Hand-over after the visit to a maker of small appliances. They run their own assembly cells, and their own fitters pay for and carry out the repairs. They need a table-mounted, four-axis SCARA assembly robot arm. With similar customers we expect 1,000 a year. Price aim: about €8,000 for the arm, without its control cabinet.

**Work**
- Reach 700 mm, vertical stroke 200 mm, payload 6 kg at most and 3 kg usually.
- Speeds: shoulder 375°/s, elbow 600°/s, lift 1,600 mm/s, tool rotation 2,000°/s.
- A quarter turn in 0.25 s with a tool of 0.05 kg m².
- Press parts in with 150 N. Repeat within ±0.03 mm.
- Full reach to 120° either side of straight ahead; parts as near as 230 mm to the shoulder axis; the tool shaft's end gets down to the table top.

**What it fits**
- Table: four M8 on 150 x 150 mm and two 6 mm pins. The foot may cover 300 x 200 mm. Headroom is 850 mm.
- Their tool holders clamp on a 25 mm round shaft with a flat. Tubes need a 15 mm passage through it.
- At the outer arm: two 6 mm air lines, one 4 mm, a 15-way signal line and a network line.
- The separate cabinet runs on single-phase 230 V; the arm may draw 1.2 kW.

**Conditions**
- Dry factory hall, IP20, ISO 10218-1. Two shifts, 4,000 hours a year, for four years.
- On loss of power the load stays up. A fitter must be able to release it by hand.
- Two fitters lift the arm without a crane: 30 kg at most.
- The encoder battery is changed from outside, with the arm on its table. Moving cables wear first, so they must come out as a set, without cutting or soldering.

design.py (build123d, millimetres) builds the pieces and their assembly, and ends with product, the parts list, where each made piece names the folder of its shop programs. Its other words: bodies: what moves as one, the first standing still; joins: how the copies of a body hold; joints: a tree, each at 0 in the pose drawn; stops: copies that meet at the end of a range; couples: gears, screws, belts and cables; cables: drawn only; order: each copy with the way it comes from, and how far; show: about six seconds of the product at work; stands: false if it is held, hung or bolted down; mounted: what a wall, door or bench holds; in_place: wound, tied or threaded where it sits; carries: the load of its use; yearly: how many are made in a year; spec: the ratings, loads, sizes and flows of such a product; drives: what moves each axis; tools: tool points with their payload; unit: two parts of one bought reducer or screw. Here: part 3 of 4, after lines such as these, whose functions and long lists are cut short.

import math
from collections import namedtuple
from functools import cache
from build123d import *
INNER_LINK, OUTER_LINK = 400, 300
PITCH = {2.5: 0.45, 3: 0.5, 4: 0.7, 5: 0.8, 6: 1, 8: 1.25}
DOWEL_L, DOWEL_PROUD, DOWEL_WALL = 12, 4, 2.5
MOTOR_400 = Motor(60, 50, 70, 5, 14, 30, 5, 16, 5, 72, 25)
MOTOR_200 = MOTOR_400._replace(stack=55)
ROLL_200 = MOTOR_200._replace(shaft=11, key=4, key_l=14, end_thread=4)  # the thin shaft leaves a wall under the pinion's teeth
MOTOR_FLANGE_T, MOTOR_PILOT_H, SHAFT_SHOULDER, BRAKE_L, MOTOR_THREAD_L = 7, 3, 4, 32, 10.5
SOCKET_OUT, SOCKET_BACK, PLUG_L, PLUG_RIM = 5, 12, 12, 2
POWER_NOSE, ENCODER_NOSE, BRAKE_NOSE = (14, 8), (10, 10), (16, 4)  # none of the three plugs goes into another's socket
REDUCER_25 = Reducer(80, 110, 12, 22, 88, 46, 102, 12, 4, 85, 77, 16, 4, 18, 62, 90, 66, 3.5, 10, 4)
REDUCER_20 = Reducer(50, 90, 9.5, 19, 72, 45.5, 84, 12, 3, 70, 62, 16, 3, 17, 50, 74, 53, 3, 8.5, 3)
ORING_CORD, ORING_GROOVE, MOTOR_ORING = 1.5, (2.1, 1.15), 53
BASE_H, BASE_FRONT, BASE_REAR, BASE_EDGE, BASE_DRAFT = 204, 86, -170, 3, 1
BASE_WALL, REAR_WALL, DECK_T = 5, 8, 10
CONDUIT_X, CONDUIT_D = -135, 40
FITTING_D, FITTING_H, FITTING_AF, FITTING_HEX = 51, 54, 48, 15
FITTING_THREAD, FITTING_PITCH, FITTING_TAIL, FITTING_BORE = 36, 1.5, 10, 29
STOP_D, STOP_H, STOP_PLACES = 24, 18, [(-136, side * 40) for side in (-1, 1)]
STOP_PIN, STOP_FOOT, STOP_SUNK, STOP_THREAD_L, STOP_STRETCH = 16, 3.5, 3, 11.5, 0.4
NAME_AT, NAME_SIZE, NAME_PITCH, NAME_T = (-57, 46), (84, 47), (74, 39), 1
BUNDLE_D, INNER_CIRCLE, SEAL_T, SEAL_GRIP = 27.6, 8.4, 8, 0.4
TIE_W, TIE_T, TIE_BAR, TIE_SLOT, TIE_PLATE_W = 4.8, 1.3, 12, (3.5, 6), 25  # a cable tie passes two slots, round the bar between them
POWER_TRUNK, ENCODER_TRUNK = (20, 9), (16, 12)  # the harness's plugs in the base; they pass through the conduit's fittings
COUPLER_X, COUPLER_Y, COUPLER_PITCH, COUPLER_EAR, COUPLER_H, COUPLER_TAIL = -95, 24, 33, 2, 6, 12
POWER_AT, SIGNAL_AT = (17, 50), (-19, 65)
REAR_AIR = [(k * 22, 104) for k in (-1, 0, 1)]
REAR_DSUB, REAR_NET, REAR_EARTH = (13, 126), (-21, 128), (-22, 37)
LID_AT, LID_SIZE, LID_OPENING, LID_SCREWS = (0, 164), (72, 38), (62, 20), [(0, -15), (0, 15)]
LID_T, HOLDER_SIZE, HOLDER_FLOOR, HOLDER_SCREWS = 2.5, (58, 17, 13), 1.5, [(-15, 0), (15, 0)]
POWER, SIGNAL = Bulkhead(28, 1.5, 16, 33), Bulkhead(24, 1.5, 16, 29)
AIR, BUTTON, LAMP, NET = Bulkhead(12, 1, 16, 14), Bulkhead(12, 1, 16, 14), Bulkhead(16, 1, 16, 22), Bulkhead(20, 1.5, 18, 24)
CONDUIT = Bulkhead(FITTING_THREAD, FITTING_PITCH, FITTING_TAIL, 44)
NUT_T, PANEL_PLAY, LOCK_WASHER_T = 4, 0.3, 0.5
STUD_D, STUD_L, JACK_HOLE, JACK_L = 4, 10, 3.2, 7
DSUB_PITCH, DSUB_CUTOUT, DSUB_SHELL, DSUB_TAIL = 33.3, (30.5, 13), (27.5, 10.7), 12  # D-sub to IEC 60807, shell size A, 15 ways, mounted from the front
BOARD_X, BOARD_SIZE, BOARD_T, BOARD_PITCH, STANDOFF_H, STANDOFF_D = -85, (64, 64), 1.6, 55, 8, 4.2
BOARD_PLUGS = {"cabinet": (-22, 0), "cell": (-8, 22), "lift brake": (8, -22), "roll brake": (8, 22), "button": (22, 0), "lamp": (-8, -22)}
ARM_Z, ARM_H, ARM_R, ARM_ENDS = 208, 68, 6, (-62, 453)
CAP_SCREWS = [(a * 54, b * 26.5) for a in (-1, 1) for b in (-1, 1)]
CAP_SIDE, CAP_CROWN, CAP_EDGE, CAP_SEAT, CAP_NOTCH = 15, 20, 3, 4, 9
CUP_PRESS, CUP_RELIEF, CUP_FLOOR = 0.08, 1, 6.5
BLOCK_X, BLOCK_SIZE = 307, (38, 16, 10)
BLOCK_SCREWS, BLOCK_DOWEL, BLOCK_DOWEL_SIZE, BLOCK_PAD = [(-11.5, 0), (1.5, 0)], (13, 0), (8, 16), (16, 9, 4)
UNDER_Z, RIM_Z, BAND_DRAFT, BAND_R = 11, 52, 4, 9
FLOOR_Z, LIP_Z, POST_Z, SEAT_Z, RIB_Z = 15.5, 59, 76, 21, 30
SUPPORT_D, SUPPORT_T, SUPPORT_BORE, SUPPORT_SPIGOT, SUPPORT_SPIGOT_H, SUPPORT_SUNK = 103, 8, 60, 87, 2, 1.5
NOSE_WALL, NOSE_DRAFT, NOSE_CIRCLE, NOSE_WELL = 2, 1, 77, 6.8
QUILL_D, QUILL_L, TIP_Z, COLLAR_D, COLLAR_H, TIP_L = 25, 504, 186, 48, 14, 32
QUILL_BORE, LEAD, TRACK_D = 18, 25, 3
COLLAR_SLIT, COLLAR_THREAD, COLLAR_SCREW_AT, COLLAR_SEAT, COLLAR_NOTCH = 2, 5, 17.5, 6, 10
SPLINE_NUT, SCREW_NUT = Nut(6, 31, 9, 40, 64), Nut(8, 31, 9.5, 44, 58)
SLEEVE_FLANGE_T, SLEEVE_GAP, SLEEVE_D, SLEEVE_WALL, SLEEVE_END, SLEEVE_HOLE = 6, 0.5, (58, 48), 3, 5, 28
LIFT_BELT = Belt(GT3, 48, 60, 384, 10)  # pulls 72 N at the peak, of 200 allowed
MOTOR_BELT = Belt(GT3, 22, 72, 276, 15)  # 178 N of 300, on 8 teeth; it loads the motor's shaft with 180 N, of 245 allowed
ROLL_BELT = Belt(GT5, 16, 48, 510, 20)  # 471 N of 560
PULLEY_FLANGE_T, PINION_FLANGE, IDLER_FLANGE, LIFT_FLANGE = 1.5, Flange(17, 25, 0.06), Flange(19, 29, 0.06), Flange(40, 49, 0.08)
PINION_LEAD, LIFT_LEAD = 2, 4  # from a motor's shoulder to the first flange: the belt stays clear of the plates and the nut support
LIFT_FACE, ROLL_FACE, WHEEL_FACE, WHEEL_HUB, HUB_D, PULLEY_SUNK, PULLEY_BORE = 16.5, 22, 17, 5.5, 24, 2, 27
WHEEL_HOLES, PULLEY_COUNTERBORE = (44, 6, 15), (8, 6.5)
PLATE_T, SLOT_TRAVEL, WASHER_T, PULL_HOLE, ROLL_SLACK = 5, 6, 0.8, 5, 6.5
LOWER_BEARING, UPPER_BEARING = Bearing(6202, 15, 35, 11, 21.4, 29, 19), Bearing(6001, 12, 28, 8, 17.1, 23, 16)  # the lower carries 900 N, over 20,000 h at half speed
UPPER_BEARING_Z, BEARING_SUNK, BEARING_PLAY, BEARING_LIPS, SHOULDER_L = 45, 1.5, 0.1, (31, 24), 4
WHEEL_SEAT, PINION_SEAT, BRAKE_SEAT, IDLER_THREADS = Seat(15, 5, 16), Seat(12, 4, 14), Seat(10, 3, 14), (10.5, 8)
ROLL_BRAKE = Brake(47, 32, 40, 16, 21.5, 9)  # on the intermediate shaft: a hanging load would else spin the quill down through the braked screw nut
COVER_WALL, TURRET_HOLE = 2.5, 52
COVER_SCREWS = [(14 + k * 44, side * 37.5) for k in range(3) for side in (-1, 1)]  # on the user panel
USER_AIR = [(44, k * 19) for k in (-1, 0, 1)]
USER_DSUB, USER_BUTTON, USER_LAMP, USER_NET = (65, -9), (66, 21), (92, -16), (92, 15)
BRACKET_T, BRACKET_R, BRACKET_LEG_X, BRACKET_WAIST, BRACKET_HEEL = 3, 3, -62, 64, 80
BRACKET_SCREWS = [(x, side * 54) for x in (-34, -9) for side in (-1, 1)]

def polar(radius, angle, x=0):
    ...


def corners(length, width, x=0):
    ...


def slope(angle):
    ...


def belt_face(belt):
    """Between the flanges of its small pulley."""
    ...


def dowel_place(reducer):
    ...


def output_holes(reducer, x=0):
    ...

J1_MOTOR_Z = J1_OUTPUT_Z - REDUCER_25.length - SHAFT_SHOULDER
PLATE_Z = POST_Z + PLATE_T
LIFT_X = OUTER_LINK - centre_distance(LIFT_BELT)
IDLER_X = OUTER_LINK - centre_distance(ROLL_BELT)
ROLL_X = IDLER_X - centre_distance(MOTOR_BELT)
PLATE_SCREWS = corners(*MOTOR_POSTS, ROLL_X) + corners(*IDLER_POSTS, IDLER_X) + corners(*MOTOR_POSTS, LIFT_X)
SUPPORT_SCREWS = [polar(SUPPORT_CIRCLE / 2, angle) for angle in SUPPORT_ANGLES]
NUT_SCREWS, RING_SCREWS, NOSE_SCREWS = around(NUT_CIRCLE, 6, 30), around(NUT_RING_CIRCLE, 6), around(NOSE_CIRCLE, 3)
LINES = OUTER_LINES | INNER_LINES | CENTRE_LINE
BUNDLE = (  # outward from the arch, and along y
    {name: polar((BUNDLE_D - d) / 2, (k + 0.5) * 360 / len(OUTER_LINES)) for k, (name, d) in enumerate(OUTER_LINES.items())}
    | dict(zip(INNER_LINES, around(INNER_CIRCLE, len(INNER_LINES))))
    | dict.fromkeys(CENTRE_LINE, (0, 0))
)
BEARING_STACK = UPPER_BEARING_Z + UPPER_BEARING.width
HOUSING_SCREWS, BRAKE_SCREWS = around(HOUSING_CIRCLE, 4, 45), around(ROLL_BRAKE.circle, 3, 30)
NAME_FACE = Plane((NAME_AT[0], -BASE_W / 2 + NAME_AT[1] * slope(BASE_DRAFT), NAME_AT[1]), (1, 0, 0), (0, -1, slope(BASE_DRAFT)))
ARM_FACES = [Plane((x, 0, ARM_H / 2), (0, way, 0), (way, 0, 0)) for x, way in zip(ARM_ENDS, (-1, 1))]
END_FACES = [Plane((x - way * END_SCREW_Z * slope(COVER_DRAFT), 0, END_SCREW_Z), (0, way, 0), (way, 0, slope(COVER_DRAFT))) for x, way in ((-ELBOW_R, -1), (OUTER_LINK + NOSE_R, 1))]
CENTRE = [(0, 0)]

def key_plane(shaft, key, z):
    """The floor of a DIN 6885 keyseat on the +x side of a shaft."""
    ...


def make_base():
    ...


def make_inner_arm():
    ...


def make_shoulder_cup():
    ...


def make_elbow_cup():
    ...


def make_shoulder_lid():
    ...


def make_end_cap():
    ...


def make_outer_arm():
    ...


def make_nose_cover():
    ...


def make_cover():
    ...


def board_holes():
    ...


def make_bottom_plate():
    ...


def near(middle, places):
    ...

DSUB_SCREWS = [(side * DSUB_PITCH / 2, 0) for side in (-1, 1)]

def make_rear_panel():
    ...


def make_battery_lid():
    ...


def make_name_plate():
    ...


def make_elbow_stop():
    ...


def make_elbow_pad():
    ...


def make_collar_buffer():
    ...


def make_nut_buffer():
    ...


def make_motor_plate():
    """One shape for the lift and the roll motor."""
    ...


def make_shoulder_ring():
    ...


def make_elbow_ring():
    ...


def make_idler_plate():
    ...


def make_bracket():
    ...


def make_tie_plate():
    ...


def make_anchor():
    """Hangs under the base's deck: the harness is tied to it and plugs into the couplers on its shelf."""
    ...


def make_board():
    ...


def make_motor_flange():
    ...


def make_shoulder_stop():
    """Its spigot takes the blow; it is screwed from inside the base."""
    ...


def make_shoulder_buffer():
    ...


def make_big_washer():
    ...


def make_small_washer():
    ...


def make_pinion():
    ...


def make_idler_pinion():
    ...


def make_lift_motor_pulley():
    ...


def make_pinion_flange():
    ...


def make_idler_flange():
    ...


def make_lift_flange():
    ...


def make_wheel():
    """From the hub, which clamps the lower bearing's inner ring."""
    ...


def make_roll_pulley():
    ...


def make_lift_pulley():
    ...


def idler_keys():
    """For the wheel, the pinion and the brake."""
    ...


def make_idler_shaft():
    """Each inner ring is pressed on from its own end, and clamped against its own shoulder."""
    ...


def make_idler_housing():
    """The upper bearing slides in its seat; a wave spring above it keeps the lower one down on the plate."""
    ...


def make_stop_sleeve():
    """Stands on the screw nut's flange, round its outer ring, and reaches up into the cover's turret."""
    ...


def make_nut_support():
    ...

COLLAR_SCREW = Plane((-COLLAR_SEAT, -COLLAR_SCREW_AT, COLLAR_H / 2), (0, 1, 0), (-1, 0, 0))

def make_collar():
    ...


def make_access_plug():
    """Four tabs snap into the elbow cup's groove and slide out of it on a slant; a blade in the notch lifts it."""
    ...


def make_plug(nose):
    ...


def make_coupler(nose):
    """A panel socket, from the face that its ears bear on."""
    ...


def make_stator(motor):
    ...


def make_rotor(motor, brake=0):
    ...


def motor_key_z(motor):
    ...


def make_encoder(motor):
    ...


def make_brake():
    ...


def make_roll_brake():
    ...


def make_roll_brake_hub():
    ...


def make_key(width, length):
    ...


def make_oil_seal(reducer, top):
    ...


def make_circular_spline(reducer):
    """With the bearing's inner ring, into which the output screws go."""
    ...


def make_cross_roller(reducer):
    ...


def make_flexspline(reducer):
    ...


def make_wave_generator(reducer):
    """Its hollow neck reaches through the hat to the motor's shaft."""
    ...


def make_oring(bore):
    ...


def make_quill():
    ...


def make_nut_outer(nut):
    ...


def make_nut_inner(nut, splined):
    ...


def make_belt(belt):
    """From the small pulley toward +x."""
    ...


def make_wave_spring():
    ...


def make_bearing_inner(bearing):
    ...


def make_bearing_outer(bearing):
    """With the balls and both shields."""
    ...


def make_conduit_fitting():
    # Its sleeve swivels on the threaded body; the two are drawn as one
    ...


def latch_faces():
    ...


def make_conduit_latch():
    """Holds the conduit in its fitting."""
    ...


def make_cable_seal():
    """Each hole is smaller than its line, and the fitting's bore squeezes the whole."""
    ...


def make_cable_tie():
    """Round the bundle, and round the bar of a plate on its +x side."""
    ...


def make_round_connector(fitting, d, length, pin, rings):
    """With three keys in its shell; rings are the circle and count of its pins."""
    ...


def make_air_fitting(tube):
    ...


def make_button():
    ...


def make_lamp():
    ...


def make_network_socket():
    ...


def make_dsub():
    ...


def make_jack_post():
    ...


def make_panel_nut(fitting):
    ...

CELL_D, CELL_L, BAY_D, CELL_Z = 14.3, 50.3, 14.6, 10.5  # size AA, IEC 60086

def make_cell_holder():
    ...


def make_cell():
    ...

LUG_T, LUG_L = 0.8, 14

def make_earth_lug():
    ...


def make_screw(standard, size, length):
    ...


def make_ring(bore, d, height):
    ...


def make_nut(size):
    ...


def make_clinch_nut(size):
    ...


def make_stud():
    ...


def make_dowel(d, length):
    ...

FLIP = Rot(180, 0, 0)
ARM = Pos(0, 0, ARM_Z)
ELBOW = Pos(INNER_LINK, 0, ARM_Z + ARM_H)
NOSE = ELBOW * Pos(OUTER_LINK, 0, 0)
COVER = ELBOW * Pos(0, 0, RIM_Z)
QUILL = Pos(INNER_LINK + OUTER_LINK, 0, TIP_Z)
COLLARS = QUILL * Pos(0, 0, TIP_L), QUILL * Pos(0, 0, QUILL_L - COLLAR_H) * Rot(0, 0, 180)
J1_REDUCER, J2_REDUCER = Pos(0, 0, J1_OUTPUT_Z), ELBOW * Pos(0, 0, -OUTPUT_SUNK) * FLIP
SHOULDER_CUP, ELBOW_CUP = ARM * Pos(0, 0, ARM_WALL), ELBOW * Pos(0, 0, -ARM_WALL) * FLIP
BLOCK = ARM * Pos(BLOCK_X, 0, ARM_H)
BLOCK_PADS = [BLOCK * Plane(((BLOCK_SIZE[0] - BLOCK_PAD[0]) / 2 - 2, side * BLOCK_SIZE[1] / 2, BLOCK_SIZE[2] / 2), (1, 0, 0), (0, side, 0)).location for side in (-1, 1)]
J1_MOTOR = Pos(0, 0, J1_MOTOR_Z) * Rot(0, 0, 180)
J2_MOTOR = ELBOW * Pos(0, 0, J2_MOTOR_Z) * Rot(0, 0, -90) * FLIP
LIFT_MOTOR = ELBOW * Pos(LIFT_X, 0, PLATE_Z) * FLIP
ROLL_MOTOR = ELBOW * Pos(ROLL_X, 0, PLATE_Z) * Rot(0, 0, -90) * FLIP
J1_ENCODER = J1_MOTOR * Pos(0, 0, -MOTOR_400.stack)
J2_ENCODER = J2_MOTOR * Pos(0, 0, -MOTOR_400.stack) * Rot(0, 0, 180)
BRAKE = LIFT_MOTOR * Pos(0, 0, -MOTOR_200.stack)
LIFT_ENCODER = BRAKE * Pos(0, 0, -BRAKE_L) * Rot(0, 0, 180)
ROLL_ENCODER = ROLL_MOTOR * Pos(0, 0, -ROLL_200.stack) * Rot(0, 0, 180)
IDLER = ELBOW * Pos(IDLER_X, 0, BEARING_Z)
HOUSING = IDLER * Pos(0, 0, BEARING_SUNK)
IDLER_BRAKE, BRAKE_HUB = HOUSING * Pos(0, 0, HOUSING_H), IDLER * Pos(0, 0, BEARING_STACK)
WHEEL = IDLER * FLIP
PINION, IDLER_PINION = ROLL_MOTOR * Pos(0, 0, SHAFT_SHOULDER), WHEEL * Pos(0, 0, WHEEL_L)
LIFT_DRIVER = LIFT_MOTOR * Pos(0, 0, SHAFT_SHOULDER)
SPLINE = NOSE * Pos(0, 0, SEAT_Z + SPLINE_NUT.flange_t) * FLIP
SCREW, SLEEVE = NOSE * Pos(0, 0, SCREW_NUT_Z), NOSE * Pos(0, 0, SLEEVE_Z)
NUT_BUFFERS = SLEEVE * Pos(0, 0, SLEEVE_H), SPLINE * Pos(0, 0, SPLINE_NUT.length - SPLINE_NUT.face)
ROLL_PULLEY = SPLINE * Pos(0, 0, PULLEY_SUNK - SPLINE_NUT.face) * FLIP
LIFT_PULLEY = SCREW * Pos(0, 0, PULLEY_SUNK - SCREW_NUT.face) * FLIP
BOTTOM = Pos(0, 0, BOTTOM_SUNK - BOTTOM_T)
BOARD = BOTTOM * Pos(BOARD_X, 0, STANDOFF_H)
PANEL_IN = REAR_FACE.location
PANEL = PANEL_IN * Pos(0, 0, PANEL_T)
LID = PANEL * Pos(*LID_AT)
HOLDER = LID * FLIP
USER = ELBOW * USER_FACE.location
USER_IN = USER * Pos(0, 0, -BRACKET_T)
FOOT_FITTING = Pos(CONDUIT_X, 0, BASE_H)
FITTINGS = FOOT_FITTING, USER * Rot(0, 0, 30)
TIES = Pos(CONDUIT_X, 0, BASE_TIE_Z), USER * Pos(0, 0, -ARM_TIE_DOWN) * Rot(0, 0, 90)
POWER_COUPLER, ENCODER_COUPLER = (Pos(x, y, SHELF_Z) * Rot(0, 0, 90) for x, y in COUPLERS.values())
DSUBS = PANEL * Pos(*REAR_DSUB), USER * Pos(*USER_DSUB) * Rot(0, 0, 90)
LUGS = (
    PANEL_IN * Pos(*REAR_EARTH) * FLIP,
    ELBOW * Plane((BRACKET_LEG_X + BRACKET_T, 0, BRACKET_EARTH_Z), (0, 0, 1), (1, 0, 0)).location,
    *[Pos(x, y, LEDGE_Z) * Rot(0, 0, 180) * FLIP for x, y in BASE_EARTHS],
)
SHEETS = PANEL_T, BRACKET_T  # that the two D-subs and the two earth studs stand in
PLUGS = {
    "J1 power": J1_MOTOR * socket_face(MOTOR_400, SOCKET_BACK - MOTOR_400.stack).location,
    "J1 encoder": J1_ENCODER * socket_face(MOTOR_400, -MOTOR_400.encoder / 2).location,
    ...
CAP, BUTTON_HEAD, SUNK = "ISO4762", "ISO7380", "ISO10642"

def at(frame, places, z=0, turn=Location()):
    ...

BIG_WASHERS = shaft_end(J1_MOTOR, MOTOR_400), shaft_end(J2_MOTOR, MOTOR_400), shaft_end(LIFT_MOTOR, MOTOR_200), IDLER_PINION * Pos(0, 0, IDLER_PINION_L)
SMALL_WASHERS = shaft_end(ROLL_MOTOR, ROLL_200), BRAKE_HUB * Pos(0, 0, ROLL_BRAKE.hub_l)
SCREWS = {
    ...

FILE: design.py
    "Name plate screw": (BUTTON_HEAD, 2.5, 6, at(NAME_FACE.location, corners(*NAME_PITCH), NAME_T)),
    "Earth screw": (BUTTON_HEAD, 4, 10, [lug * Pos(0, 0, LUG_T + LOCK_WASHER_T) for lug in LUGS[2:]]),
    "Cap screw": (CAP, 4, 12, [place for face in ARM_FACES for place in at(ARM * face.location, CAP_SCREWS, CAP_SEAT)]),
    "Elbow stop screw": (SUNK, 5, 16, at(BLOCK, BLOCK_SCREWS, BLOCK_SIZE[2])),
    "Spline nut screw": (CAP, 5, 16, at(SPLINE, NUT_SCREWS, 0, FLIP)),
    "Sleeve screw": (CAP, 5, 45, at(SLEEVE, NUT_SCREWS, SLEEVE_FLANGE_T)),
    "Roll pulley screw": (CAP, 4, 20, at(ROLL_PULLEY, RING_SCREWS, ROLL_FACE - PULLEY_COUNTERBORE[1])),
    "Lift pulley screw": (CAP, 4, 16, at(LIFT_PULLEY, RING_SCREWS, LIFT_FACE - PULLEY_COUNTERBORE[1])),
    "Support screw": (CAP, 4, 16, at(NOSE, SUPPORT_SCREWS, POST_Z + SUPPORT_T)),
    "Plate screw": (CAP, 4, 14, at(ELBOW, PLATE_SCREWS, PLATE_Z + WASHER_T)),
    "Housing screw": (SUNK, 4, 12, at(HOUSING, HOUSING_SCREWS, -PLATE_T, FLIP)),
    "Brake screw": (CAP, 3, 40, at(IDLER_BRAKE, BRAKE_SCREWS, ROLL_BRAKE.length)),
    "Bracket screw": (CAP, 5, 12, at(ELBOW, BRACKET_SCREWS, POST_Z + BRACKET_T)),
    "Cover screw": (BUTTON_HEAD, 4, 8, at(USER, COVER_SCREWS, COVER_WALL)),
    "Cover end screw": (SUNK, 3, 10, [COVER * face.location for face in END_FACES]),
    "Nose screw": (CAP, 3, 10, at(NOSE, NOSE_SCREWS, UNDER_Z - NOSE_WALL, FLIP)),

    "Collar screw": (CAP, COLLAR_THREAD, 16, [collar * COLLAR_SCREW.location for collar in COLLARS]),
}


def screws(name):
    return placed(make_screw(*SCREWS[name][:3]), SCREWS[name][3])


def placed(piece, places):
    return [place * piece for place in places]


def nuts(fitting, rear=(), user=()):
    places = at(PANEL_IN, rear, -NUT_T, Rot(0, 0, 30)) + at(USER_IN, user, -NUT_T)
    return placed(make_panel_nut(fitting), places)


def motor_key(frame, motor):
    return frame * key_plane(motor.shaft, motor.key, motor_key_z(motor)).location


def idler_key(which):
    shaft, key, _, z = idler_keys()[which]
    return IDLER * key_plane(shaft, key, z).location


def flange_pair(pulley, belt, lead=0):
    return [pulley * Pos(0, 0, lead + PULLEY_FLANGE_T) * FLIP, pulley * Pos(0, 0, lead + PULLEY_FLANGE_T + belt_face(belt))]


def belt_place(pulley, belt, lead=0):
    """Midway between the flanges of its small pulley."""
    return Pos((pulley * Pos(0, 0, lead + PULLEY_FLANGE_T + belt_face(belt) / 2)).position)


def plugs(kind, nose):
    return placed(make_plug(nose), [place for name, place in PLUGS.items() if name.endswith(kind)])


def oring_place(frame, reducer):
    return frame * Pos(0, 0, ORING_GROOVE[1] / 2 - reducer.flange_at - reducer.flange_t)


if __name__ == "__main__":
    assembly = Compound(children=[
        Location() * make_base(),  # Base-1
        BOTTOM * make_bottom_plate(),  # Bottom plate-1
        *placed(make_ring(3, STANDOFF_D, STANDOFF_H), at(BOARD, board_holes(), -STANDOFF_H)),  # Standoff
        BOARD * make_board(),  # Board-1
        PANEL_IN * make_rear_panel(),  # Rear panel-1
        LID * make_battery_lid(),  # Battery lid-1
        HOLDER * make_cell_holder(),  # Cell holder-1
        HOLDER * Pos(-CELL_L / 2, 0, CELL_Z) * Rot(0, 90, 0) * make_cell(),  # Cell-1
        NAME_FACE.location * make_name_plate(),  # Name plate-1
        *placed(make_shoulder_stop(), at(Location(), STOP_PLACES, BASE_H)),  # Shoulder stop
        *placed(make_shoulder_buffer(), at(Location(), STOP_PLACES, BASE_H + STOP_FOOT)),  # Shoulder buffer
        *placed(make_conduit_fitting(), FITTINGS),  # Conduit fitting
        *placed(make_conduit_latch(), [fitting * face.location for fitting in FITTINGS for face in latch_faces()]),  # Conduit latch
        Location() * make_anchor(),  # Harness anchor-1
        ELBOW * make_tie_plate(),  # Tie plate-1
        *placed(make_cable_tie(), TIES),  # Cable tie
        POWER_COUPLER * make_coupler(POWER_TRUNK),  # Power coupler-1
        ENCODER_COUPLER * make_coupler(ENCODER_TRUNK),  # Encoder coupler-1
        POWER_COUPLER * Pos(0, 0, COUPLER_H) * make_plug(POWER_TRUNK),  # Power trunk plug-1
        ENCODER_COUPLER * Pos(0, 0, COUPLER_H) * make_plug(ENCODER_TRUNK),  # Encoder trunk plug-1
        *placed(make_cable_seal(), (FOOT_FITTING * Pos(0, 0, SEAL_T) * Rot(0, 180, 0), USER * Pos(0, 0, SEAL_T))),  # Cable seal
        PANEL * Pos(*POWER_AT) * make_round_connector(POWER, 40, 31, 1.6, ((19, 12), (9, 5))),  # Power connector-1
        PANEL * Pos(*SIGNAL_AT) * make_round_connector(SIGNAL, 34, 24, 1, ((15, 16), (8.5, 10))),  # Signal connector-1
        *placed(make_air_fitting(6), at(PANEL, REAR_AIR[::2]) + at(USER, USER_AIR[::2])),  # Air fitting 6
        *placed(make_air_fitting(4), at(PANEL, REAR_AIR[1:2]) + at(USER, USER_AIR[1:2])),  # Air fitting 4
        *placed(make_network_socket(), (PANEL * Pos(*REAR_NET), USER * Pos(*USER_NET))),  # Network socket
        *placed(make_dsub(), DSUBS),  # D-sub
        USER * Pos(*USER_BUTTON) * make_button(),  # Brake button-1
        USER * Pos(*USER_LAMP) * make_lamp(),  # Lamp-1
        *nuts(POWER, rear=[POWER_AT]),  # Power nut
        *nuts(SIGNAL, rear=[SIGNAL_AT]),  # Signal nut
        *nuts(AIR, REAR_AIR, USER_AIR + [USER_BUTTON]),  # Panel nut
        *nuts(NET, [REAR_NET], [USER_NET]),  # Network nut
        *nuts(LAMP, user=[USER_LAMP]),  # Lamp nut
        *nuts(CONDUIT, user=CENTRE),  # Conduit nut
        *placed(make_earth_lug(), LUGS),  # Earth lug
        *placed(make_stud(), [lug * Pos(0, 0, -sheet) for lug, sheet in zip(LUGS, SHEETS)]),  # Earth stud
        *placed(make_ring(4.3, 8, LOCK_WASHER_T), [lug * Pos(0, 0, LUG_T) for lug in LUGS]),  # Earth washer
        *placed(make_nut(4), [lug * Pos(0, 0, LUG_T + LOCK_WASHER_T) for lug in LUGS[:2]]),  # Earth nut
        *placed(make_jack_post(), [place for dsub in DSUBS for place in at(dsub, DSUB_SCREWS, 1)]),  # Jack post
        *placed(make_nut(3), [place for dsub, sheet in zip(DSUBS, SHEETS) for place in at(dsub, DSUB_SCREWS, -sheet, Rot(180, 0, 30))]),  # Jack nut
        *placed(make_clinch_nut(3), at(PANEL_IN, near(LID_AT, LID_SCREWS), 0, FLIP)),  # Lid nut
        *placed(make_clinch_nut(4), at(USER_IN, COVER_SCREWS, 0, FLIP)),  # Cover nut
        *placed(make_stator(MOTOR_400), (J1_MOTOR, J2_MOTOR)),  # Arm motor stator
        *placed(make_rotor(MOTOR_400), (J1_MOTOR, J2_MOTOR)),  # Arm motor rotor
        *placed(make_encoder(MOTOR_400), (J1_ENCODER, J2_ENCODER)),  # Arm motor encoder
        *plugs("power", POWER_NOSE),  # Motor plug
        *plugs("encoder", ENCODER_NOSE),  # Encoder plug
        *plugs("brake", BRAKE_NOSE),  # Brake plug
        *placed(make_key(MOTOR_400.key, MOTOR_400.key_l), [motor_key(frame, MOTOR_400) for frame in (J1_MOTOR, J2_MOTOR, LIFT_MOTOR)] + [idler_key(0)]),  # Key 5
        *placed(make_key(PINION_SEAT.key, PINION_SEAT.key_l), (idler_key(1), motor_key(ROLL_MOTOR, ROLL_200))),  # Key 4
        idler_key(2) * make_key(BRAKE_SEAT.key, BRAKE_SEAT.key_l),  # Key 3-1
        *placed(make_big_washer(), BIG_WASHERS),  # Shaft washer
        *placed(make_small_washer(), SMALL_WASHERS),  # Pinion washer
        Pos(0, 0, J1_MOTOR_Z) * make_motor_flange(),  # Motor flange-1
        *placed(make_oring(MOTOR_ORING), [motor * Pos(0, 0, ORING_GROOVE[1] / 2) for motor in (J1_MOTOR, J2_MOTOR)]),  # Motor O-ring
        J1_REDUCER * make_circular_spline(REDUCER_25),  # J1 circular spline-1
        J1_REDUCER * make_cross_roller(REDUCER_25),  # J1 crossed roller ring-1
        J1_REDUCER * make_oil_seal(REDUCER_25, -REDUCER_25.flange_at),  # J1 oil seal-1
        J1_REDUCER * make_flexspline(REDUCER_25),  # J1 flexspline-1
        J1_REDUCER * Rot(0, 0, 180) * make_wave_generator(REDUCER_25),  # J1 wave generator-1
        oring_place(J1_REDUCER, REDUCER_25) * make_oring(REDUCER_25.oring),  # J1 O-ring-1
        J1_REDUCER * Pos(0, 0, -ORING_GROOVE[1] / 2) * make_oring(REDUCER_25.out_oring),  # Output O-ring-1
        J1_REDUCER * Pos(*dowel_place(REDUCER_25), DOWEL_PROUD - DOWEL_L) * make_dowel(REDUCER_25.dowel, DOWEL_L),  # Dowel-1
        J2_REDUCER * make_circular_spline(REDUCER_20),  # J2 circular spline-1
        J2_REDUCER * make_cross_roller(REDUCER_20),  # J2 crossed roller ring-1
        J2_REDUCER * make_oil_seal(REDUCER_20, -REDUCER_20.flange_at),  # J2 oil seal-1
        J2_REDUCER * make_flexspline(REDUCER_20),  # J2 flexspline-1
        J2_REDUCER * Rot(0, 0, 90) * make_wave_generator(REDUCER_20),  # J2 wave generator-1
        oring_place(J2_REDUCER, REDUCER_20) * make_oring(REDUCER_20.oring),  # J2 O-ring-1
        J2_REDUCER * Pos(0, 0, -ORING_GROOVE[1] / 2) * make_oring(REDUCER_20.out_oring),  # J2 output O-ring-1
        J2_REDUCER * Pos(*dowel_place(REDUCER_20), DOWEL_PROUD - DOWEL_L) * make_dowel(REDUCER_20.dowel, DOWEL_L),  # J2 dowel-1
        ARM * make_inner_arm(),  # Inner arm-1
        SHOULDER_CUP * make_shoulder_cup(),  # Shoulder cup-1
        ELBOW_CUP * make_elbow_cup(),  # Elbow cup-1
        SHOULDER_CUP * Pos(0, 0, CUP_FLOOR) * make_shoulder_ring(),  # Shoulder ring-1
        ELBOW_CUP * Pos(0, 0, CUP_FLOOR) * make_elbow_ring(),  # Elbow ring-1
        *placed(make_end_cap(), [ARM * face.location for face in ARM_FACES]),  # End cap
        ARM * Pos(0, 0, ARM_H) * make_shoulder_lid(),  # Shoulder lid-1
        ARM * Pos(INNER_LINK, 0, 0) * make_access_plug(),  # Access plug-1
        BLOCK * make_elbow_stop(),  # Elbow stop-1
        BLOCK * Pos(*BLOCK_DOWEL, BLOCK_SIZE[2] - BLOCK_DOWEL_SIZE[1]) * make_dowel(*BLOCK_DOWEL_SIZE),  # Stop dowel-1
        *placed(make_elbow_pad(), BLOCK_PADS),  # Elbow pad
        ELBOW * make_outer_arm(),  # Outer arm-1
        ELBOW * Pos(LIFT_X, 0, POST_Z) * make_motor_plate(),  # Lift plate-1
        ELBOW * Pos(ROLL_X, 0, POST_Z) * make_motor_plate(),  # Roll plate-1
        ELBOW * Pos(IDLER_X, 0, POST_Z) * make_idler_plate(),  # Idler plate-1
        *placed(make_ring(4.3, 9, WASHER_T), at(ELBOW, PLATE_SCREWS, PLATE_Z)),  # Plate washer
        LIFT_MOTOR * make_stator(MOTOR_200),  # Lift stator-1
        LIFT_MOTOR * make_rotor(MOTOR_200, BRAKE_L),  # Lift rotor-1
        BRAKE * make_brake(),  # Lift brake-1
        LIFT_ENCODER * make_encoder(MOTOR_200),  # Lift encoder-1
        ROLL_MOTOR * make_stator(ROLL_200),  # Roll stator-1
        ROLL_MOTOR * make_rotor(ROLL_200),  # Roll rotor-1
        ROLL_ENCODER * make_encoder(ROLL_200),  # Roll encoder-1
        LIFT_DRIVER * make_lift_motor_pulley(),  # Lift motor pulley-1
        *placed(make_lift_flange(), flange_pair(LIFT_DRIVER, LIFT_BELT, LIFT_LEAD)),  # Lift flange
        PINION * make_pinion(),  # Pinion-1
        *placed(make_pinion_flange(), flange_pair(PINION, MOTOR_BELT, PINION_LEAD)),  # Pinion flange
        IDLER_PINION * make_idler_pinion(),  # Idler pinion-1
        *placed(make_idler_flange(), flange_pair(IDLER_PINION, ROLL_BELT)),  # Idler flange
        WHEEL * make_wheel(),  # Idler pulley-1
        IDLER * make_idler_shaft(),  # Idler shaft-1
        HOUSING * make_idler_housing(),  # Idler housing-1
        IDLER_BRAKE * make_roll_brake(),  # Roll brake-1
        BRAKE_HUB * make_roll_brake_hub(),  # Roll brake hub-1
        IDLER * make_bearing_inner(LOWER_BEARING),  # Lower bearing inner ring-1
        IDLER * make_bearing_outer(LOWER_BEARING),  # Lower bearing outer ring-1
        IDLER * Pos(0, 0, UPPER_BEARING_Z) * make_bearing_inner(UPPER_BEARING),  # Bearing inner ring-1
        IDLER * Pos(0, 0, UPPER_BEARING_Z) * make_bearing_outer(UPPER_BEARING),  # Bearing outer ring-1
        IDLER * Pos(0, 0, BEARING_STACK) * make_wave_spring(),  # Wave spring-1
        belt_place(LIFT_DRIVER, LIFT_BELT, LIFT_LEAD) * make_belt(LIFT_BELT),  # Lift belt-1
        belt_place(PINION, MOTOR_BELT, PINION_LEAD) * make_belt(MOTOR_BELT),  # Roll motor belt-1
        belt_place(IDLER_PINION, ROLL_BELT) * make_belt(ROLL_BELT),  # Roll belt-1
        SPLINE * make_nut_outer(SPLINE_NUT),  # Spline nut flange-1
        SPLINE * make_nut_inner(SPLINE_NUT, True),  # Spline nut-1
        ROLL_PULLEY * make_roll_pulley(),  # Roll pulley-1
        SCREW * make_nut_outer(SCREW_NUT),  # Screw nut flange-1
        SCREW * make_nut_inner(SCREW_NUT, False),  # Screw nut-1
        LIFT_PULLEY * make_lift_pulley(),  # Lift pulley-1
        NOSE * Pos(0, 0, POST_Z) * make_nut_support(),  # Nut support-1
        QUILL * make_quill(),  # Quill-1
        *placed(make_collar(), COLLARS),  # Stop collar
        COLLARS[1] * FLIP * make_collar_buffer(),  # Collar buffer-1
        SLEEVE * make_stop_sleeve(),  # Stop sleeve-1
        *placed(make_nut_buffer(), NUT_BUFFERS),  # Nut buffer
        NOSE * Pos(0, 0, UNDER_Z) * make_nose_cover(),  # Nose cover-1
        ELBOW * make_bracket(),  # Harness bracket-1
        COVER * make_cover(),  # Cover-1
        *screws("J1 motor screw"),  # J1 motor screw
        *screws("J2 motor screw"),  # J2 motor screw
        *screws("Lift motor screw"),  # Lift motor screw
        *screws("Roll motor screw"),  # Roll motor screw
        *screws("Shaft screw"),  # Shaft screw
        *screws("Pinion screw"),  # Pinion screw
        *screws("J1 reducer screw"),  # J1 reducer screw
        *screws("J2 reducer screw"),  # J2 reducer screw
        *screws("J1 output screw"),  # J1 output screw
        *screws("J2 output screw"),  # J2 output screw
        *screws("Shoulder lid screw"),  # Shoulder lid screw
        *screws("Shoulder stop screw"),  # Shoulder stop screw
        *screws("Anchor screw"),  # Anchor screw
        *screws("Coupler screw"),  # Coupler screw
        *screws("Tie plate screw"),  # Tie plate screw
        *screws("Bottom screw"),  # Bottom screw
        *screws("Board screw"),  # Board screw
        *screws("Panel screw"),  # Panel screw
        *screws("Lid screw"),  # Lid screw
        *screws("Holder screw"),  # Holder screw
        *screws("Name plate screw"),  # Name plate screw
        *screws("Earth screw"),  # Earth screw
        *screws("Cap screw"),  # Cap screw
        *screws("Elbow stop screw"),  # Elbow stop screw
        *screws("Spline nut screw"),  # Spline nut screw
        *screws("Sleeve screw"),  # Sleeve screw
        *screws("Roll pulley screw"),  # Roll pulley screw
        *screws("Lift pulley screw"),  # Lift pulley screw
        *screws("Support screw"),  # Support screw
        *screws("Plate screw"),  # Plate screw
        *screws("Housing screw"),  # Housing screw
        *screws("Brake screw"),  # Brake screw
        *screws("Bracket screw"),  # Bracket screw
        *screws("Cover screw"),  # Cover screw
        *screws("Cover end screw"),  # Cover end screw
        *screws("Nose screw"),  # Nose screw
        *screws("Collar screw"),  # Collar screw
    ])


# Cable ways
BEND = 3.2  # diameters
ARCH = [("base", CONDUIT_X, 430, 90), ("inner arm", 137, 737, 0), ("inner arm", 302, 681, -38)]  # the conduit's middle: x, z, heading


def point(frame, x=0, y=0, z=0):
    return (frame * Pos(x, y, z)).position


def way(frame):
    return point(frame, z=1) - point(frame)


def station(body, place, heading):
    return [body, [round(v, 2) for v in place], [round(v, 4) for v in heading.normalized()]]


def run(body, path, d):
    """Stations along straight runs that arcs join."""
    stations = [station(body, path[0], path[1] - path[0])]
    for a, b, c in zip(path, path[1:], path[2:]):
        before, after = (b - a).normalized(), (c - b).normalized()
        reach = BEND * d * slope(before.get_angle(after) / 2)
        stations += [station(body, b - before * reach, before), station(body, b + after * reach, after)]
    return stations + [station(body, path[-1], path[-1] - path[-2])]


def arch(out=0, y=0):
    """From the mouth of one conduit fitting to that of the other."""
    stations = [station(body, Vector(x, y, z) + Vector(polar(out, heading + 90)[0], 0, polar(out, heading + 90)[1]), Vector(polar(1, heading)[0], 0, polar(1, heading)[1])) for body, x, z, heading in ARCH]
    return [station("base", point(FOOT_FITTING, -out, y, FITTING_H), way(FOOT_FITTING)), *stations, station("outer arm", point(USER, out, y, FITTING_H), -way(USER))]


def lead(frame, length, z=0, x=0, y=0):
    """A cable's end on a terminal, and its first corner."""
    return [point(frame, x, y, z), point(frame, x, y, z + length)]


def plug(name, length):
    return lead(PLUGS[name], length, PLUG_L)


def trunk(coupler, length, x):
    return lead(coupler, length, COUPLER_H + PLUG_L, x)


def behind(frame, place, tail, length, x=0, y=0):
    return lead(frame * Pos(*place), -length, -tail, x, y)


def on_board(name, length):
    return lead(BOARD * Pos(*BOARD_PLUGS[name]), length, BOARD_T)


def on_lug(k, length):
    return [point(LUGS[k], LUG_L + reach, 0, 2.5) for reach in (0, length)]


def in_base(*places):
    return [Vector(place) for place in places]


def over_arm(*places):
    return [point(ELBOW, *place) for place in places]


def cable(d, finish, start, end):
    return {"d": d, "finish": finish, "through": run("base", start + end[::-1], d)}


def harness(line, finish, start, below_deck, below_panel, end):
    """From a terminal in the base, through the conduit, to one in the outer arm; it leaves the bundle so far below each fitting."""
    d, (out, y) = LINES[line], BUNDLE[line]
    rise = [point(FOOT_FITTING, -out, y, z) for z in (-below_deck, 0)]
    fall = [point(USER, out, y, z) for z in (0, -below_panel)]
    return {"d": d, "finish": finish, "through": run("base", start + rise, d) + arch(out, y) + run("outer arm", fall + end[::-1], d)}


def cables():
    power, signal, earth, control = "orange PVC", "green PVC", "yellow PVC", "grey PVC"
    to_power = lambda *numbers: behind(PANEL, POWER_AT, POWER.tail, *numbers)
    to_signal = lambda *numbers: behind(PANEL, SIGNAL_AT, SIGNAL.tail, *numbers)
    return [
        {"d": CONDUIT_D, "finish": "#2f3634 plastic", "through": arch()},
        cable(6, power, to_power(8, -7, -3), plug("J1 power", 8)),
        cable(5, signal, to_signal(5, 6, -1), plug("J1 encoder", 5)),
        cable(9, power, to_power(40, 4, 5), behind(POWER_COUPLER, (0, 0), COUPLER_TAIL, 16)),
        cable(8, signal, to_signal(10, -3, 5), behind(ENCODER_COUPLER, (0, 0), COUPLER_TAIL, 48)),
        cable(5, control, to_signal(9, -2, -6), on_board("cabinet", 22)),
        cable(2.5, "red PVC", lead(HOLDER, 9, HOLDER_SIZE[2], -27) + in_base((-108, 29, 62)), on_board("cell", 14)),
        cable(2.5, earth, to_power(7, 3, -8) + in_base((-100, -52, 95)), on_lug(2, 7)),
        cable(2.5, earth, on_lug(4, 6) + in_base((-81, 24, 82), (-159, -4, 39)), on_lug(0, 8)),
        harness("earth", earth, on_lug(3, 6) + in_base((-115, 3, 159)), 32, 28, on_lug(1, 6)),
        harness("J2 power", power, trunk(POWER_COUPLER, 10, 7), 35, 32, plug("J2 power", 19) + over_arm((-11, -72, 135))),
        harness("roll power", power, trunk(POWER_COUPLER, 17, 0), 35, 33, plug("roll power", 24) + over_arm((37, -64, 147))),
        harness("lift power", power, trunk(POWER_COUPLER, 12, -7), 36, 33, plug("lift power", 22) + over_arm((259, -32, 143), (68, -45, 151))),
        harness("J2 encoder", signal, trunk(ENCODER_COUPLER, 9, -6), 36, 32, plug("J2 encoder", 18) + over_arm((-19, 67, 153))),
        harness("roll encoder", signal, trunk(ENCODER_COUPLER, 9, 0), 32, 36, plug("roll encoder", 18) + over_arm((35, 62, 162))),
        harness("lift encoder", signal, trunk(ENCODER_COUPLER, 10, 6), 34, 40, plug("lift encoder", 5) + over_arm((17, 24, 170))),
        # The four leads from the board each lie in a service loop of 150 or more, so that the bottom plate comes down wired
        harness("lift brake", control, on_board("lift brake", 14) + in_base((16, -40, 25), (9, -38, 50), (-51, -25, 64), (-76, -5, 102)), 33, 35,
                plug("lift brake", 11) + over_arm((252, 21, 153), (175, 52, 148), (110, 51, 134), (44, 39, 138), (13, 17, 154))),
        harness("roll brake", control, on_board("roll brake", 10) + in_base((17, 40, 29), (9, 38, 47), (-55, 27, 63), (-73, 12, 100), (-93, 6, 118)), 37, 27,
                plug("roll brake", 11) + over_arm((90, 48, 164), (42, 36, 167), (-2, 16, 161))),
        harness("button", control, on_board("button", 10) + in_base((20, 16, 23), (21, 18, 41), (-53, 14, 55), (-71, 9, 103)), 33, 25, behind(USER, USER_BUTTON, BUTTON.tail, 10) + over_arm((5, 7, 168))),
        harness("lamp", control, on_board("lamp", 17) + in_base((6, -18, 29), (-10, -18, 48), (-97, -15, 62), (-125, -1, 99)), 25, 30, behind(USER, USER_LAMP, LAMP.tail, 11) + over_arm((4, -9, 167))),
        harness("user", "black PVC", behind(PANEL, REAR_DSUB, DSUB_TAIL, 39), 39, 43, behind(USER, USER_DSUB, DSUB_TAIL, 22)),
        harness("network", "blue PVC", behind(PANEL, REAR_NET, NET.tail, 14) + in_base((-130, 7, 141)), 31, 37, behind(USER, USER_NET, NET.tail, 19)),
        harness("blue air", "blue polyurethane", behind(PANEL, REAR_AIR[0], AIR.tail, 38), 31, 40, behind(USER, USER_AIR[2], AIR.tail, 23)),
        harness("grey air", "grey polyurethane", behind(PANEL, REAR_AIR[2], AIR.tail, 32), 30, 40, behind(USER, USER_AIR[0], AIR.tail, 23)),
        harness("small air", "blue polyurethane", behind(PANEL, REAR_AIR[1], AIR.tail, 17), 27, 39, behind(USER, USER_AIR[1], AIR.tail, 26)),
    ]


# The product
def thread(d, start, end, male=False, pitch=None, on=Plane.XY, place=(0, 0)):
    ends = [[round(v, 3) for v in on.from_local_coords((*place, z))] for z in (start, end)]
    return {"male": male, "d": d, "pitch": pitch or PITCH[d], "from": ends[0], "to": ends[1]}


def threads(d, start, end, places, on=Plane.XY):
    return [thread(d, start, end, on=on, place=place) for place in places]


def made(name, material, finish, **more):
    return {name: {"folder": name.lower().replace(" ", "_"), "material": material, "finish": finish, **more}}


def bought(name, what, finish, grams, material="steel", **more):
    return {name: {"bought": what, "finish": finish, "material": material, "grams": grams, **more}}


def bulkhead(name, what, fitting, finish, grams, material="brass", **more):
    return bought(name, what, finish, grams, material, threads=[thread(fitting.thread, 0, -fitting.tail, True, fitting.pitch)], **more)


def panel_nut(name, fitting, grams):
    return bought(name, f"panel lock nut M{fitting.thread} x {fitting.pitch}", "nickel", grams, "brass", threads=[thread(fitting.thread, NUT_T, 0, False, fitting.pitch)])


def servo(name, what, motor, grams):
    end = [thread(motor.end_thread, motor.shaft_l, motor.shaft_l - 2.5 * motor.end_thread)]
    return bought(f"{name} stator", what, "black paint", grams[0], "aluminium") | bought(f"{name} rotor", what, "steel", grams[1], threads=end) | bought(f"{name} encoder", what, "#8c1c1c plastic", grams[2], "PBT-GF30")


def strain_wave(axis, what, reducer, grams):
    """The output's threads begin under the circular spline, in the bearing's inner ring."""
    tapped_holes = {"circular spline": {"threads": threads(reducer.out_thread, -reducer.spline_h, -reducer.out_depth, output_holes(reducer))}}
    parts = {"circular spline": "blackened steel", "crossed roller ring": "steel", "oil seal": "black rubber", "flexspline": "steel", "wave generator": "steel"}
    pieces = {f"{axis} O-ring": {"bought": f"ORING {reducer.oring}x{ORING_CORD}"}}
    for (part, finish), mass in zip(parts.items(), grams):
        pieces |= bought(f"{axis} {part}", what, finish, mass, RUBBER if part == "oil seal" else "steel", **tapped_holes.get(part, {}))
    return pieces


def ball_nut(name, what, nut, grams):
    return bought(f"{name} flange", what, "steel", grams[0]) | bought(name, what, "steel", grams[1], threads=threads(4, -nut.face, 10 - nut.face, RING_SCREWS))


def timing_belt(name, belt, grams):
    return bought(name, f"timing belt {belt.length}-{belt.profile.name}-{belt.width}, glass cord", "black rubber", grams, "rubber CR")


def each(name, *numbers):
    """Copies by name: those numbered, or all of a screw."""
    return [f"{name}-{k}" for k in numbers or range(1, len(SCREWS[name][3]) + 1)]


def one(*names):
    return [f"{name}-1" for name in names]


def put(copies, direction=(0, 0, 1), travel=60):
    return {"put": copies, "from": [round(v, 4) for v in direction], "travel": travel}


def drive_in(name, *numbers, travel=40):
    return put(each(name, *numbers), way(SCREWS[name][3][numbers[0] - 1 if numbers else 0]), travel)


def group(name, steps, direction=(0, 0, 1), travel=200):
    return [{"group": name, "steps": steps}, put([f"@{name}"], direction, travel)]


def aside(frame):
    return point(frame, x=1) - point(frame)


def pulley_steps(name, pulley, flanges):
    return group(name, [{"put": [pulley]}, put(flanges[:1]), put(flanges[1:], DOWN)], DOWN, 60)


def plate_steps(first):
    numbers = range(first, first + 4)
    return [put(each("Plate washer", *numbers), travel=140), drive_in("Plate screw", *numbers, travel=140)]


def hinge(name, on, moves, x, limit=None):
    return {"name": name, "type": "hinge", "on": on, "moves": moves, "at": [round(x, 3), 0, ARM_Z + ARM_H], "axis": [0, 0, 1], **({"range": [-limit, limit]} if limit else {})}


WHITE, BLUE, DOWN = "#f4f4f4", "#2f68b8", (0, 0, -1)
# The two castings go out for their T6 treatment before they are milled
ALLOY, CASTING, SHEET, MILD, FREE_CUTTING, RUBBER = "aluminium 6061-T6", "aluminium A356", "steel DC01", "mild steel S235", "free-cutting steel 11SMnPb30", "rubber NBR"
ARM_SERVO = "AC servo motor 230 V 400 W, 1.27 Nm, 6000 rpm at most, 60 frame, with shaft seal and absolute encoder"
LIFT_SERVO = "AC servo motor 230 V 200 W, 0.64 Nm, 60 frame, with 24 V 7 W spring brake of 1.3 Nm and absolute encoder"
ROLL_SERVO = "AC servo motor 230 V 200 W, 0.64 Nm, 60 frame, 11 mm shaft for 245 N radial, with absolute encoder"
J1_GEAR = f"strain wave reducer size 25, hat type, {REDUCER_25.ratio}:1, 62 Nm rated, 134 Nm peak, with crossed roller bearing for 258 Nm"
J2_GEAR = f"strain wave reducer size 20, hat type, high torque, {REDUCER_20.ratio}:1, 33 Nm rated, 73 Nm peak, with crossed roller bearing for 187 Nm"
SPRING_BRAKE = "spring-applied holding brake 24 V 6.6 W, 0.5 Nm"
SWIVEL_FITTING = "swivel conduit fitting M36 x 1.5 for 40 mm conduit"
BALL_SCREW = f"ball screw {QUILL_D} x {LEAD} with spline tracks, hollow, with rotary nut and support bearing"

BRIGHT_SCREWS = [f"{name} screw" for name in ("Cap", "Shoulder lid", "Name plate", "Panel", "Lid", "Earth", "Cover", "Cover end", "Collar", "Anchor", "Elbow stop")]
REAR_WAY, USER_WAY, QUILL_X = way(PANEL), way(USER), INNER_LINK + OUTER_LINK

product = {
    "name": "SCARA assembly robot, 700 mm reach, 6 kg",
    "yearly": 1000,
    "pieces": {
        **made("Base", CASTING, f"{WHITE} paint", threads=[thread(FITTING_THREAD, BASE_H, BASE_H - DECK_T, False, FITTING_PITCH, place=(CONDUIT_X, 0))]),
        **made("Bottom plate", SHEET, "zinc steel"),
        **made("Rear panel", SHEET, f"{WHITE} paint"),
        **made("Battery lid", SHEET, f"{WHITE} paint"),
        **made("Name plate", "aluminium 5052-H32", f"{WHITE} paint"),
        **made("Board", "FR4", "green"),
        **made("Shoulder stop", FREE_CUTTING, "zinc steel"),
        **made("Shoulder buffer", "TPU", "light grey plastic"),
        **made("Harness anchor", SHEET, "zinc steel"),
        **made("Motor flange", ALLOY, "aluminium"),
        **made("Shaft washer", FREE_CUTTING, "blackened steel"),
        **made("Pinion washer", FREE_CUTTING, "blackened steel"),
        **made("Inner arm", "aluminium 6063-T6", f"{WHITE} paint"),
        **made("Shoulder cup", ALLOY, "aluminium"),
        **made("Elbow cup", ALLOY, "aluminium"),
        **made("Shoulder ring", "steel C45", "blackened steel"),
        **made("Elbow ring", "steel C45", "blackened steel"),
        **made("End cap", "ABS", f"{BLUE} plastic"),
        **made("Shoulder lid", "aluminium 5052-H32", f"{WHITE} paint"),
        **made("Access plug", "PP", f"{WHITE} plastic"),
        **made("Elbow stop", MILD, "zinc steel"),
        **made("Elbow pad", RUBBER, "black rubber"),
        **made("Outer arm", CASTING, f"{BLUE} paint"),
        **made("Lift plate", MILD, "zinc steel", folder="motor_plate"),
        **made("Roll plate", MILD, "zinc steel", folder="motor_plate"),
        **made("Idler plate", MILD, "zinc steel"),
        **made("Lift motor pulley", ALLOY, "aluminium"),
        **made("Lift flange", ALLOY, "aluminium"),
        **made("Pinion", ALLOY, "aluminium"),
        **made("Pinion flange", ALLOY, "aluminium"),
        **made("Idler pinion", ALLOY, "aluminium"),
        **made("Idler flange", ALLOY, "aluminium"),
        **made("Idler pulley", ALLOY, "aluminium"),
        **made("Idler shaft", "steel C45", "steel"),
        **made("Idler housing", ALLOY, "aluminium"),
        **made("Roll pulley", ALLOY, "aluminium"),
        **made("Lift pulley", ALLOY, "aluminium"),
        **made("Nut support", ALLOY, "aluminium"),
        **made("Stop collar", FREE_CUTTING, "nickel"),
        **made("Stop sleeve", ALLOY, "aluminium"),
        **made("Collar buffer", RUBBER, "black rubber"),
        **made("Nut buffer", RUBBER, "black rubber"),
        **made("Nose cover", "ABS", f"{BLUE} plastic"),
        **made("Harness bracket", SHEET, "zinc steel"),
        **made("Tie plate", SHEET, "zinc steel"),
        **made("Cover", "PC-ABS V0", f"{WHITE} plastic"),
        **servo("Arm motor", ARM_SERVO, MOTOR_400, (780, 270, 100)),
        **servo("Lift", LIFT_SERVO, MOTOR_200, (530, 220, 100)),
        **bought("Lift brake", LIFT_SERVO, "dark grey paint", 320),
        **servo("Roll", ROLL_SERVO, ROLL_200, (530, 200, 100)),
        **bought("Roll brake", SPRING_BRAKE, "zinc steel", 270),
        **bought("Roll brake hub", SPRING_BRAKE, "steel", 30),
        **strain_wave("J1", J1_GEAR, REDUCER_25, (490, 460, 10, 120, 230)),
        **strain_wave("J2", J2_GEAR, REDUCER_20, (300, 260, 8, 80, 160)),
        **bought("Quill", BALL_SCREW, "steel", 890),
        **ball_nut("Screw nut", BALL_SCREW, SCREW_NUT, (320, 330)),
        **ball_nut("Spline nut", f"rotary ball spline nut {QUILL_D} with support bearing", SPLINE_NUT, (310, 400)),
        **timing_belt("Lift belt", LIFT_BELT, 9),
        **timing_belt("Roll motor belt", MOTOR_BELT, 10),
        **timing_belt("Roll belt", ROLL_BELT, 40),
        **bought("Key 5", "parallel key DIN 6885 A 5 x 5 x 16", "steel", 3),
        **bought("Key 4", "parallel key DIN 6885 A 4 x 4 x 14", "steel", 2),
        **bought("Key 3", "parallel key DIN 6885 A 3 x 3 x 14", "steel", 1),
        **bought("Motor plug", "servo power plug, 4 poles, keyed and latching, 250 V 9 A", "black plastic", 6, "PA6"),
        **bought("Encoder plug", "encoder plug, 7 poles, shielded, keyed and latching, 30 V 1 A", "black plastic", 5, "PA6"),
        **bought("Brake plug", "brake plug, 2 poles, keyed and latching, 60 V 3 A", "black plastic", 3, "PA6"),
        **bought("Power trunk plug", "cable plug, 12 poles, keyed and latching, 250 V 9 A", "white plastic", 8, "PA6"),
        **bought("Power coupler", "panel socket, 12 poles, keyed, 250 V 9 A", "white plastic", 10, "PA6"),
        **bought("Encoder trunk plug", "cable plug, 21 poles, keyed and latching, 30 V 1 A", "black plastic", 7, "PA6"),
        **bought("Encoder coupler", "panel socket, 21 poles, keyed, 30 V 1 A", "black plastic", 9, "PA6"),
        **bulkhead("Conduit fitting", SWIVEL_FITTING, CONDUIT, "#23282a plastic", 61, "PA6"),
        **bought("Conduit latch", SWIVEL_FITTING, "light grey plastic", 1, "PA6"),
        **bought("Cable tie", f"cable tie {TIE_W} x 200, releasable, 220 N", "black plastic", 1, "PA6", flexible=True),
        **bought("Cable seal", "slit multi-hole sealing insert for an M36 fitting, 16 cables", "black rubber", 3, "rubber NBR"),
        **bulkhead("Power connector", "circular panel connector M28, 17 poles, 250 V 15 A", POWER, "black plastic", 60, "PA6"),
        **bulkhead("Signal connector", "circular panel connector M24, 26 poles, 60 V 2 A", SIGNAL, "black plastic", 40, "PA6"),
        **bulkhead("Air fitting 6", "push-in bulkhead union, 6 mm tube, 10 bar", AIR, "dark grey plastic", 12),
        **bulkhead("Air fitting 4", "push-in bulkhead union, 4 mm tube, 10 bar", AIR, "dark grey plastic", 12),
        **bulkhead("Network socket", "RJ45 panel coupler M20", NET, "light grey plastic", 14, "PA6"),
        **bulkhead("Brake button", "push button M12, momentary, 24 V 2 A", BUTTON, "#6f6aa8 plastic", 10, "PA6"),
        **bulkhead("Lamp", "LED indicator lamp M16, 24 V 0.4 W", LAMP, "#e0c040 plastic", 12, "PC"),
        **bought("D-sub", "D-sub socket, 15 ways, 60 V 3 A, with a keyed pin header behind", "nickel", 10),
        **bought("Jack post", "D-sub jack post, M3 to 4-40", "nickel", 1, "brass", threads=[thread(3, 0, -JACK_L, True)]),
        **panel_nut("Power nut", POWER, 10),
        **panel_nut("Signal nut", SIGNAL, 9),
        **panel_nut("Panel nut", AIR, 2),
        **panel_nut("Network nut", NET, 6),
        **panel_nut("Lamp nut", LAMP, 4),
        **panel_nut("Conduit nut", CONDUIT, 22),
        **bought("Earth lug", "ring terminal M4, 1.5 mm2", "tin", 1, "copper"),
        **bought("Earth washer", "serrated lock washer DIN 6798 A 4.3", "zinc steel", 0.2),
        **bought("Wave spring", "wave spring washer for a 28 mm bearing, 2.5 high when free, 50 N at 1.5", "blackened steel", 0.4, "spring steel", flexible=True),
        **bought("Cell holder", "AA cell holder with leads, for a 3.6 V lithium thionyl chloride primary cell", "black plastic", 6, "PP"),
        "Cell": {"bought": "CELL AA"},  # ER14505, 3.6 V, which has the AA size
        "Motor O-ring": {"bought": f"ORING {MOTOR_ORING}x{ORING_CORD}"},
        "Output O-ring": {"bought": f"ORING {REDUCER_25.out_oring}x{ORING_CORD}"},
        "J2 output O-ring": {"bought": f"ORING {REDUCER_20.out_oring}x{ORING_CORD}"},
        "Earth stud": {"bought": f"STUD M{STUD_D}x{STUD_L}"},
        "Earth nut": {"bought": "ISO4032 M4", "finish": "zinc steel"},
        "Jack nut": {"bought": "ISO4032 M3", "finish": "zinc steel"},
        "Lid nut": {"bought": "CLINCH M3"},
        "Cover nut": {"bought": "CLINCH M4"},
        "Standoff": {"bought": f"STANDOFF M3x{STANDOFF_H}"},
        "Dowel": {"bought": f"ISO2338 {REDUCER_25.dowel}x{DOWEL_L}"},
        "J2 dowel": {"bought": f"ISO2338 {REDUCER_20.dowel}x{DOWEL_L}"},
        "Plate washer": {"bought": "ISO7089 M4"},
        "Stop dowel": {"bought": "ISO2338 {}x{}".format(*BLOCK_DOWEL_SIZE)},
        **{f"Bearing {ring} ring": {"bought": f"BEARING {UPPER_BEARING.name}"} for ring in ("inner", "outer")},
        **{f"Lower bearing {ring} ring": {"bought": f"BEARING {LOWER_BEARING.name}"} for ring in ("inner", "outer")},
        **{name: {"bought": f"{standard} M{size}x{length}", **({"finish": "zinc steel"} if name in BRIGHT_SCREWS else {})} for name, (standard, size, length, _) in SCREWS.items()},
    },
    "bodies": {
        "base": one("Base"),
        "J1 rotor": one("Arm motor rotor", "Key 5", "J1 wave generator", "Shaft washer", "Shaft screw"),
        "inner arm": one("Inner arm", "Shoulder cup", "Elbow cup", "Shoulder ring", "Elbow ring", "Shoulder lid", "Access plug", "Elbow stop", "Stop dowel")
        + one("J1 circular spline", "Output O-ring", "Dowel", "J2 circular spline", "J2 output O-ring", "J2 dowel")
        + [copy for name in ("End cap", "Elbow pad") for copy in each(name, 1, 2)]
        + each("J1 output screw") + each("J2 output screw") + each("Shoulder lid screw") + each("Cap screw") + each("Elbow stop screw"),
        "outer arm": one(
            "Outer arm", "J2 flexspline", "J2 crossed roller ring", "J2 oil seal", "J2 O-ring", "Lift plate", "Roll plate", "Idler plate", "Lift stator", "Lift brake", "Lift encoder",
            "Roll stator", "Roll encoder", "Roll brake", "Idler housing", "Bearing outer ring", "Lower bearing outer ring", "Wave spring", "Lift belt", "Roll motor belt", "Roll belt",
            "Spline nut flange", "Screw nut flange", "Nut support", "Stop sleeve", "Nut buffer", "Nose cover", "Harness bracket", "Tie plate", "Cover", "Brake button", "Lamp", "Lamp nut", "Conduit nut",
        )
        + [f"{name}-2" for name in ("Arm motor stator", "Arm motor encoder", "Motor O-ring", "Conduit fitting", "Cable seal", "Cable tie", "Air fitting 4", "Network socket", "Network nut", "D-sub", "Earth lug", "Earth stud", "Earth washer", "Earth nut")]
        + each("Conduit latch", 5, 6, 7, 8) + each("Air fitting 6", 3, 4) + each("Panel nut", 4, 5, 6, 7) + each("Jack post", 3, 4) + each("Jack nut", 3, 4)
        + each("Cover nut", *range(1, 7)) + each("Motor plug", 2, 3, 4) + each("Encoder plug", 2, 3, 4) + each("Brake plug", 1, 2) + each("Plate washer", *range(1, 13))
        + [copy for name in ("J2 motor", "Lift motor", "Roll motor", "J2 reducer", "Spline nut", "Sleeve", "Support", "Plate", "Housing", "Brake", "Bracket", "Tie plate", "Cover", "Cover end", "Nose") for copy in each(f"{name} screw")],
        "J2 rotor": ["Arm motor rotor-2", "Key 5-2", "J2 wave generator-1", "Shaft washer-2", "Shaft screw-2"],
        "spline nut": one("Spline nut", "Roll pulley") + ["Nut buffer-2"] + each("Roll pulley screw"),
        "quill": one("Quill", "Collar buffer") + each("Stop collar", 1, 2) + each("Collar screw"),
        "screw nut": one("Screw nut", "Lift pulley") + each("Lift pulley screw"),
        "lift rotor": one("Lift rotor", "Lift motor pulley") + each("Lift flange", 1, 2) + ["Key 5-3", "Shaft washer-3", "Shaft screw-3"],
        "idler": one("Idler shaft", "Idler pulley", "Idler pinion", "Key 4", "Key 3", "Roll brake hub", "Bearing inner ring", "Lower bearing inner ring") + each("Idler flange", 1, 2)
        + ["Key 5-4", "Shaft washer-4", "Shaft screw-4", "Pinion washer-2", "Pinion screw-2"],
        "roll rotor": one("Roll rotor", "Pinion", "Pinion washer", "Pinion screw") + each("Pinion flange", 1, 2) + ["Key 4-2"],
    },
    "joins": [
        # Standoffs, studs and nuts are self-clinching: the sheet flows into a groove of theirs
        *[[standoff, "Bottom plate-1", "press"] for standoff in each("Standoff", 1, 2, 3, 4)],
        *[[copy, "Rear panel-1", "press"] for copy in each("Lid nut", 1, 2) + ["Earth stud-1"]],
        *[[copy, "Harness bracket-1", "press"] for copy in each("Cover nut", *range(1, 7)) + ["Earth stud-2"]],
        *[[copy, "Inner arm-1", "press"] for copy in one("Shoulder cup", "Elbow cup", "Stop dowel")],
        ["Access plug-1", "Elbow cup-1", "snap"],
        ["Dowel-1", "J1 circular spline-1", "press"],
        ["J2 dowel-1", "J2 circular spline-1", "press"],
        *[[flange, "Lift motor pulley-1", "press"] for flange in each("Lift flange", 1, 2)],
        *[[flange, "Pinion-1", "press"] for flange in each("Pinion flange", 1, 2)],
        *[[flange, "Idler pinion-1", "press"] for flange in each("Idler flange", 1, 2)],
        *[[ring, "Idler shaft-1", "press"] for ring in one("Bearing inner ring", "Lower bearing inner ring")],
        *[[collar, "Quill-1", "clamp"] for collar in each("Stop collar", 1, 2)],
        *[[f"Shoulder buffer-{k}", f"Shoulder stop-{k}", "press"] for k in (1, 2)],
        *[[pad, "Elbow stop-1", "glue"] for pad in each("Elbow pad", 1, 2)],
        ["Collar buffer-1", "Stop collar-2", "glue"],
        ["Nut buffer-1", "Stop sleeve-1", "glue"],
        ["Nut buffer-2", "Spline nut-1", "glue"],
        ["Cable tie-1", "Harness anchor-1", "tie"],
        ["Cable tie-2", "Tie plate-1", "tie"],
        # The plugs also latch in their sockets
        *[[f"Motor plug-{k}", socket, "press"] for k, socket in enumerate(each("Arm motor stator", 1, 2) + one("Lift stator", "Roll stator"), 1)],
        *[[f"Encoder plug-{k}", socket, "press"] for k, socket in enumerate(each("Arm motor encoder", 1, 2) + one("Lift encoder", "Roll encoder"), 1)],
        *[[f"Brake plug-{k}", socket, "press"] for k, socket in enumerate(one("Lift brake", "Roll brake"), 1)],
        *[[f"{kind} trunk plug-1", f"{kind} coupler-1", "press"] for kind in ("Power", "Encoder")],
        *[[f"Cable seal-{k}", f"Conduit fitting-{k}", "press"] for k in (1, 2)],
        ["Cell-1", "Cell holder-1", "snap"],
    ],
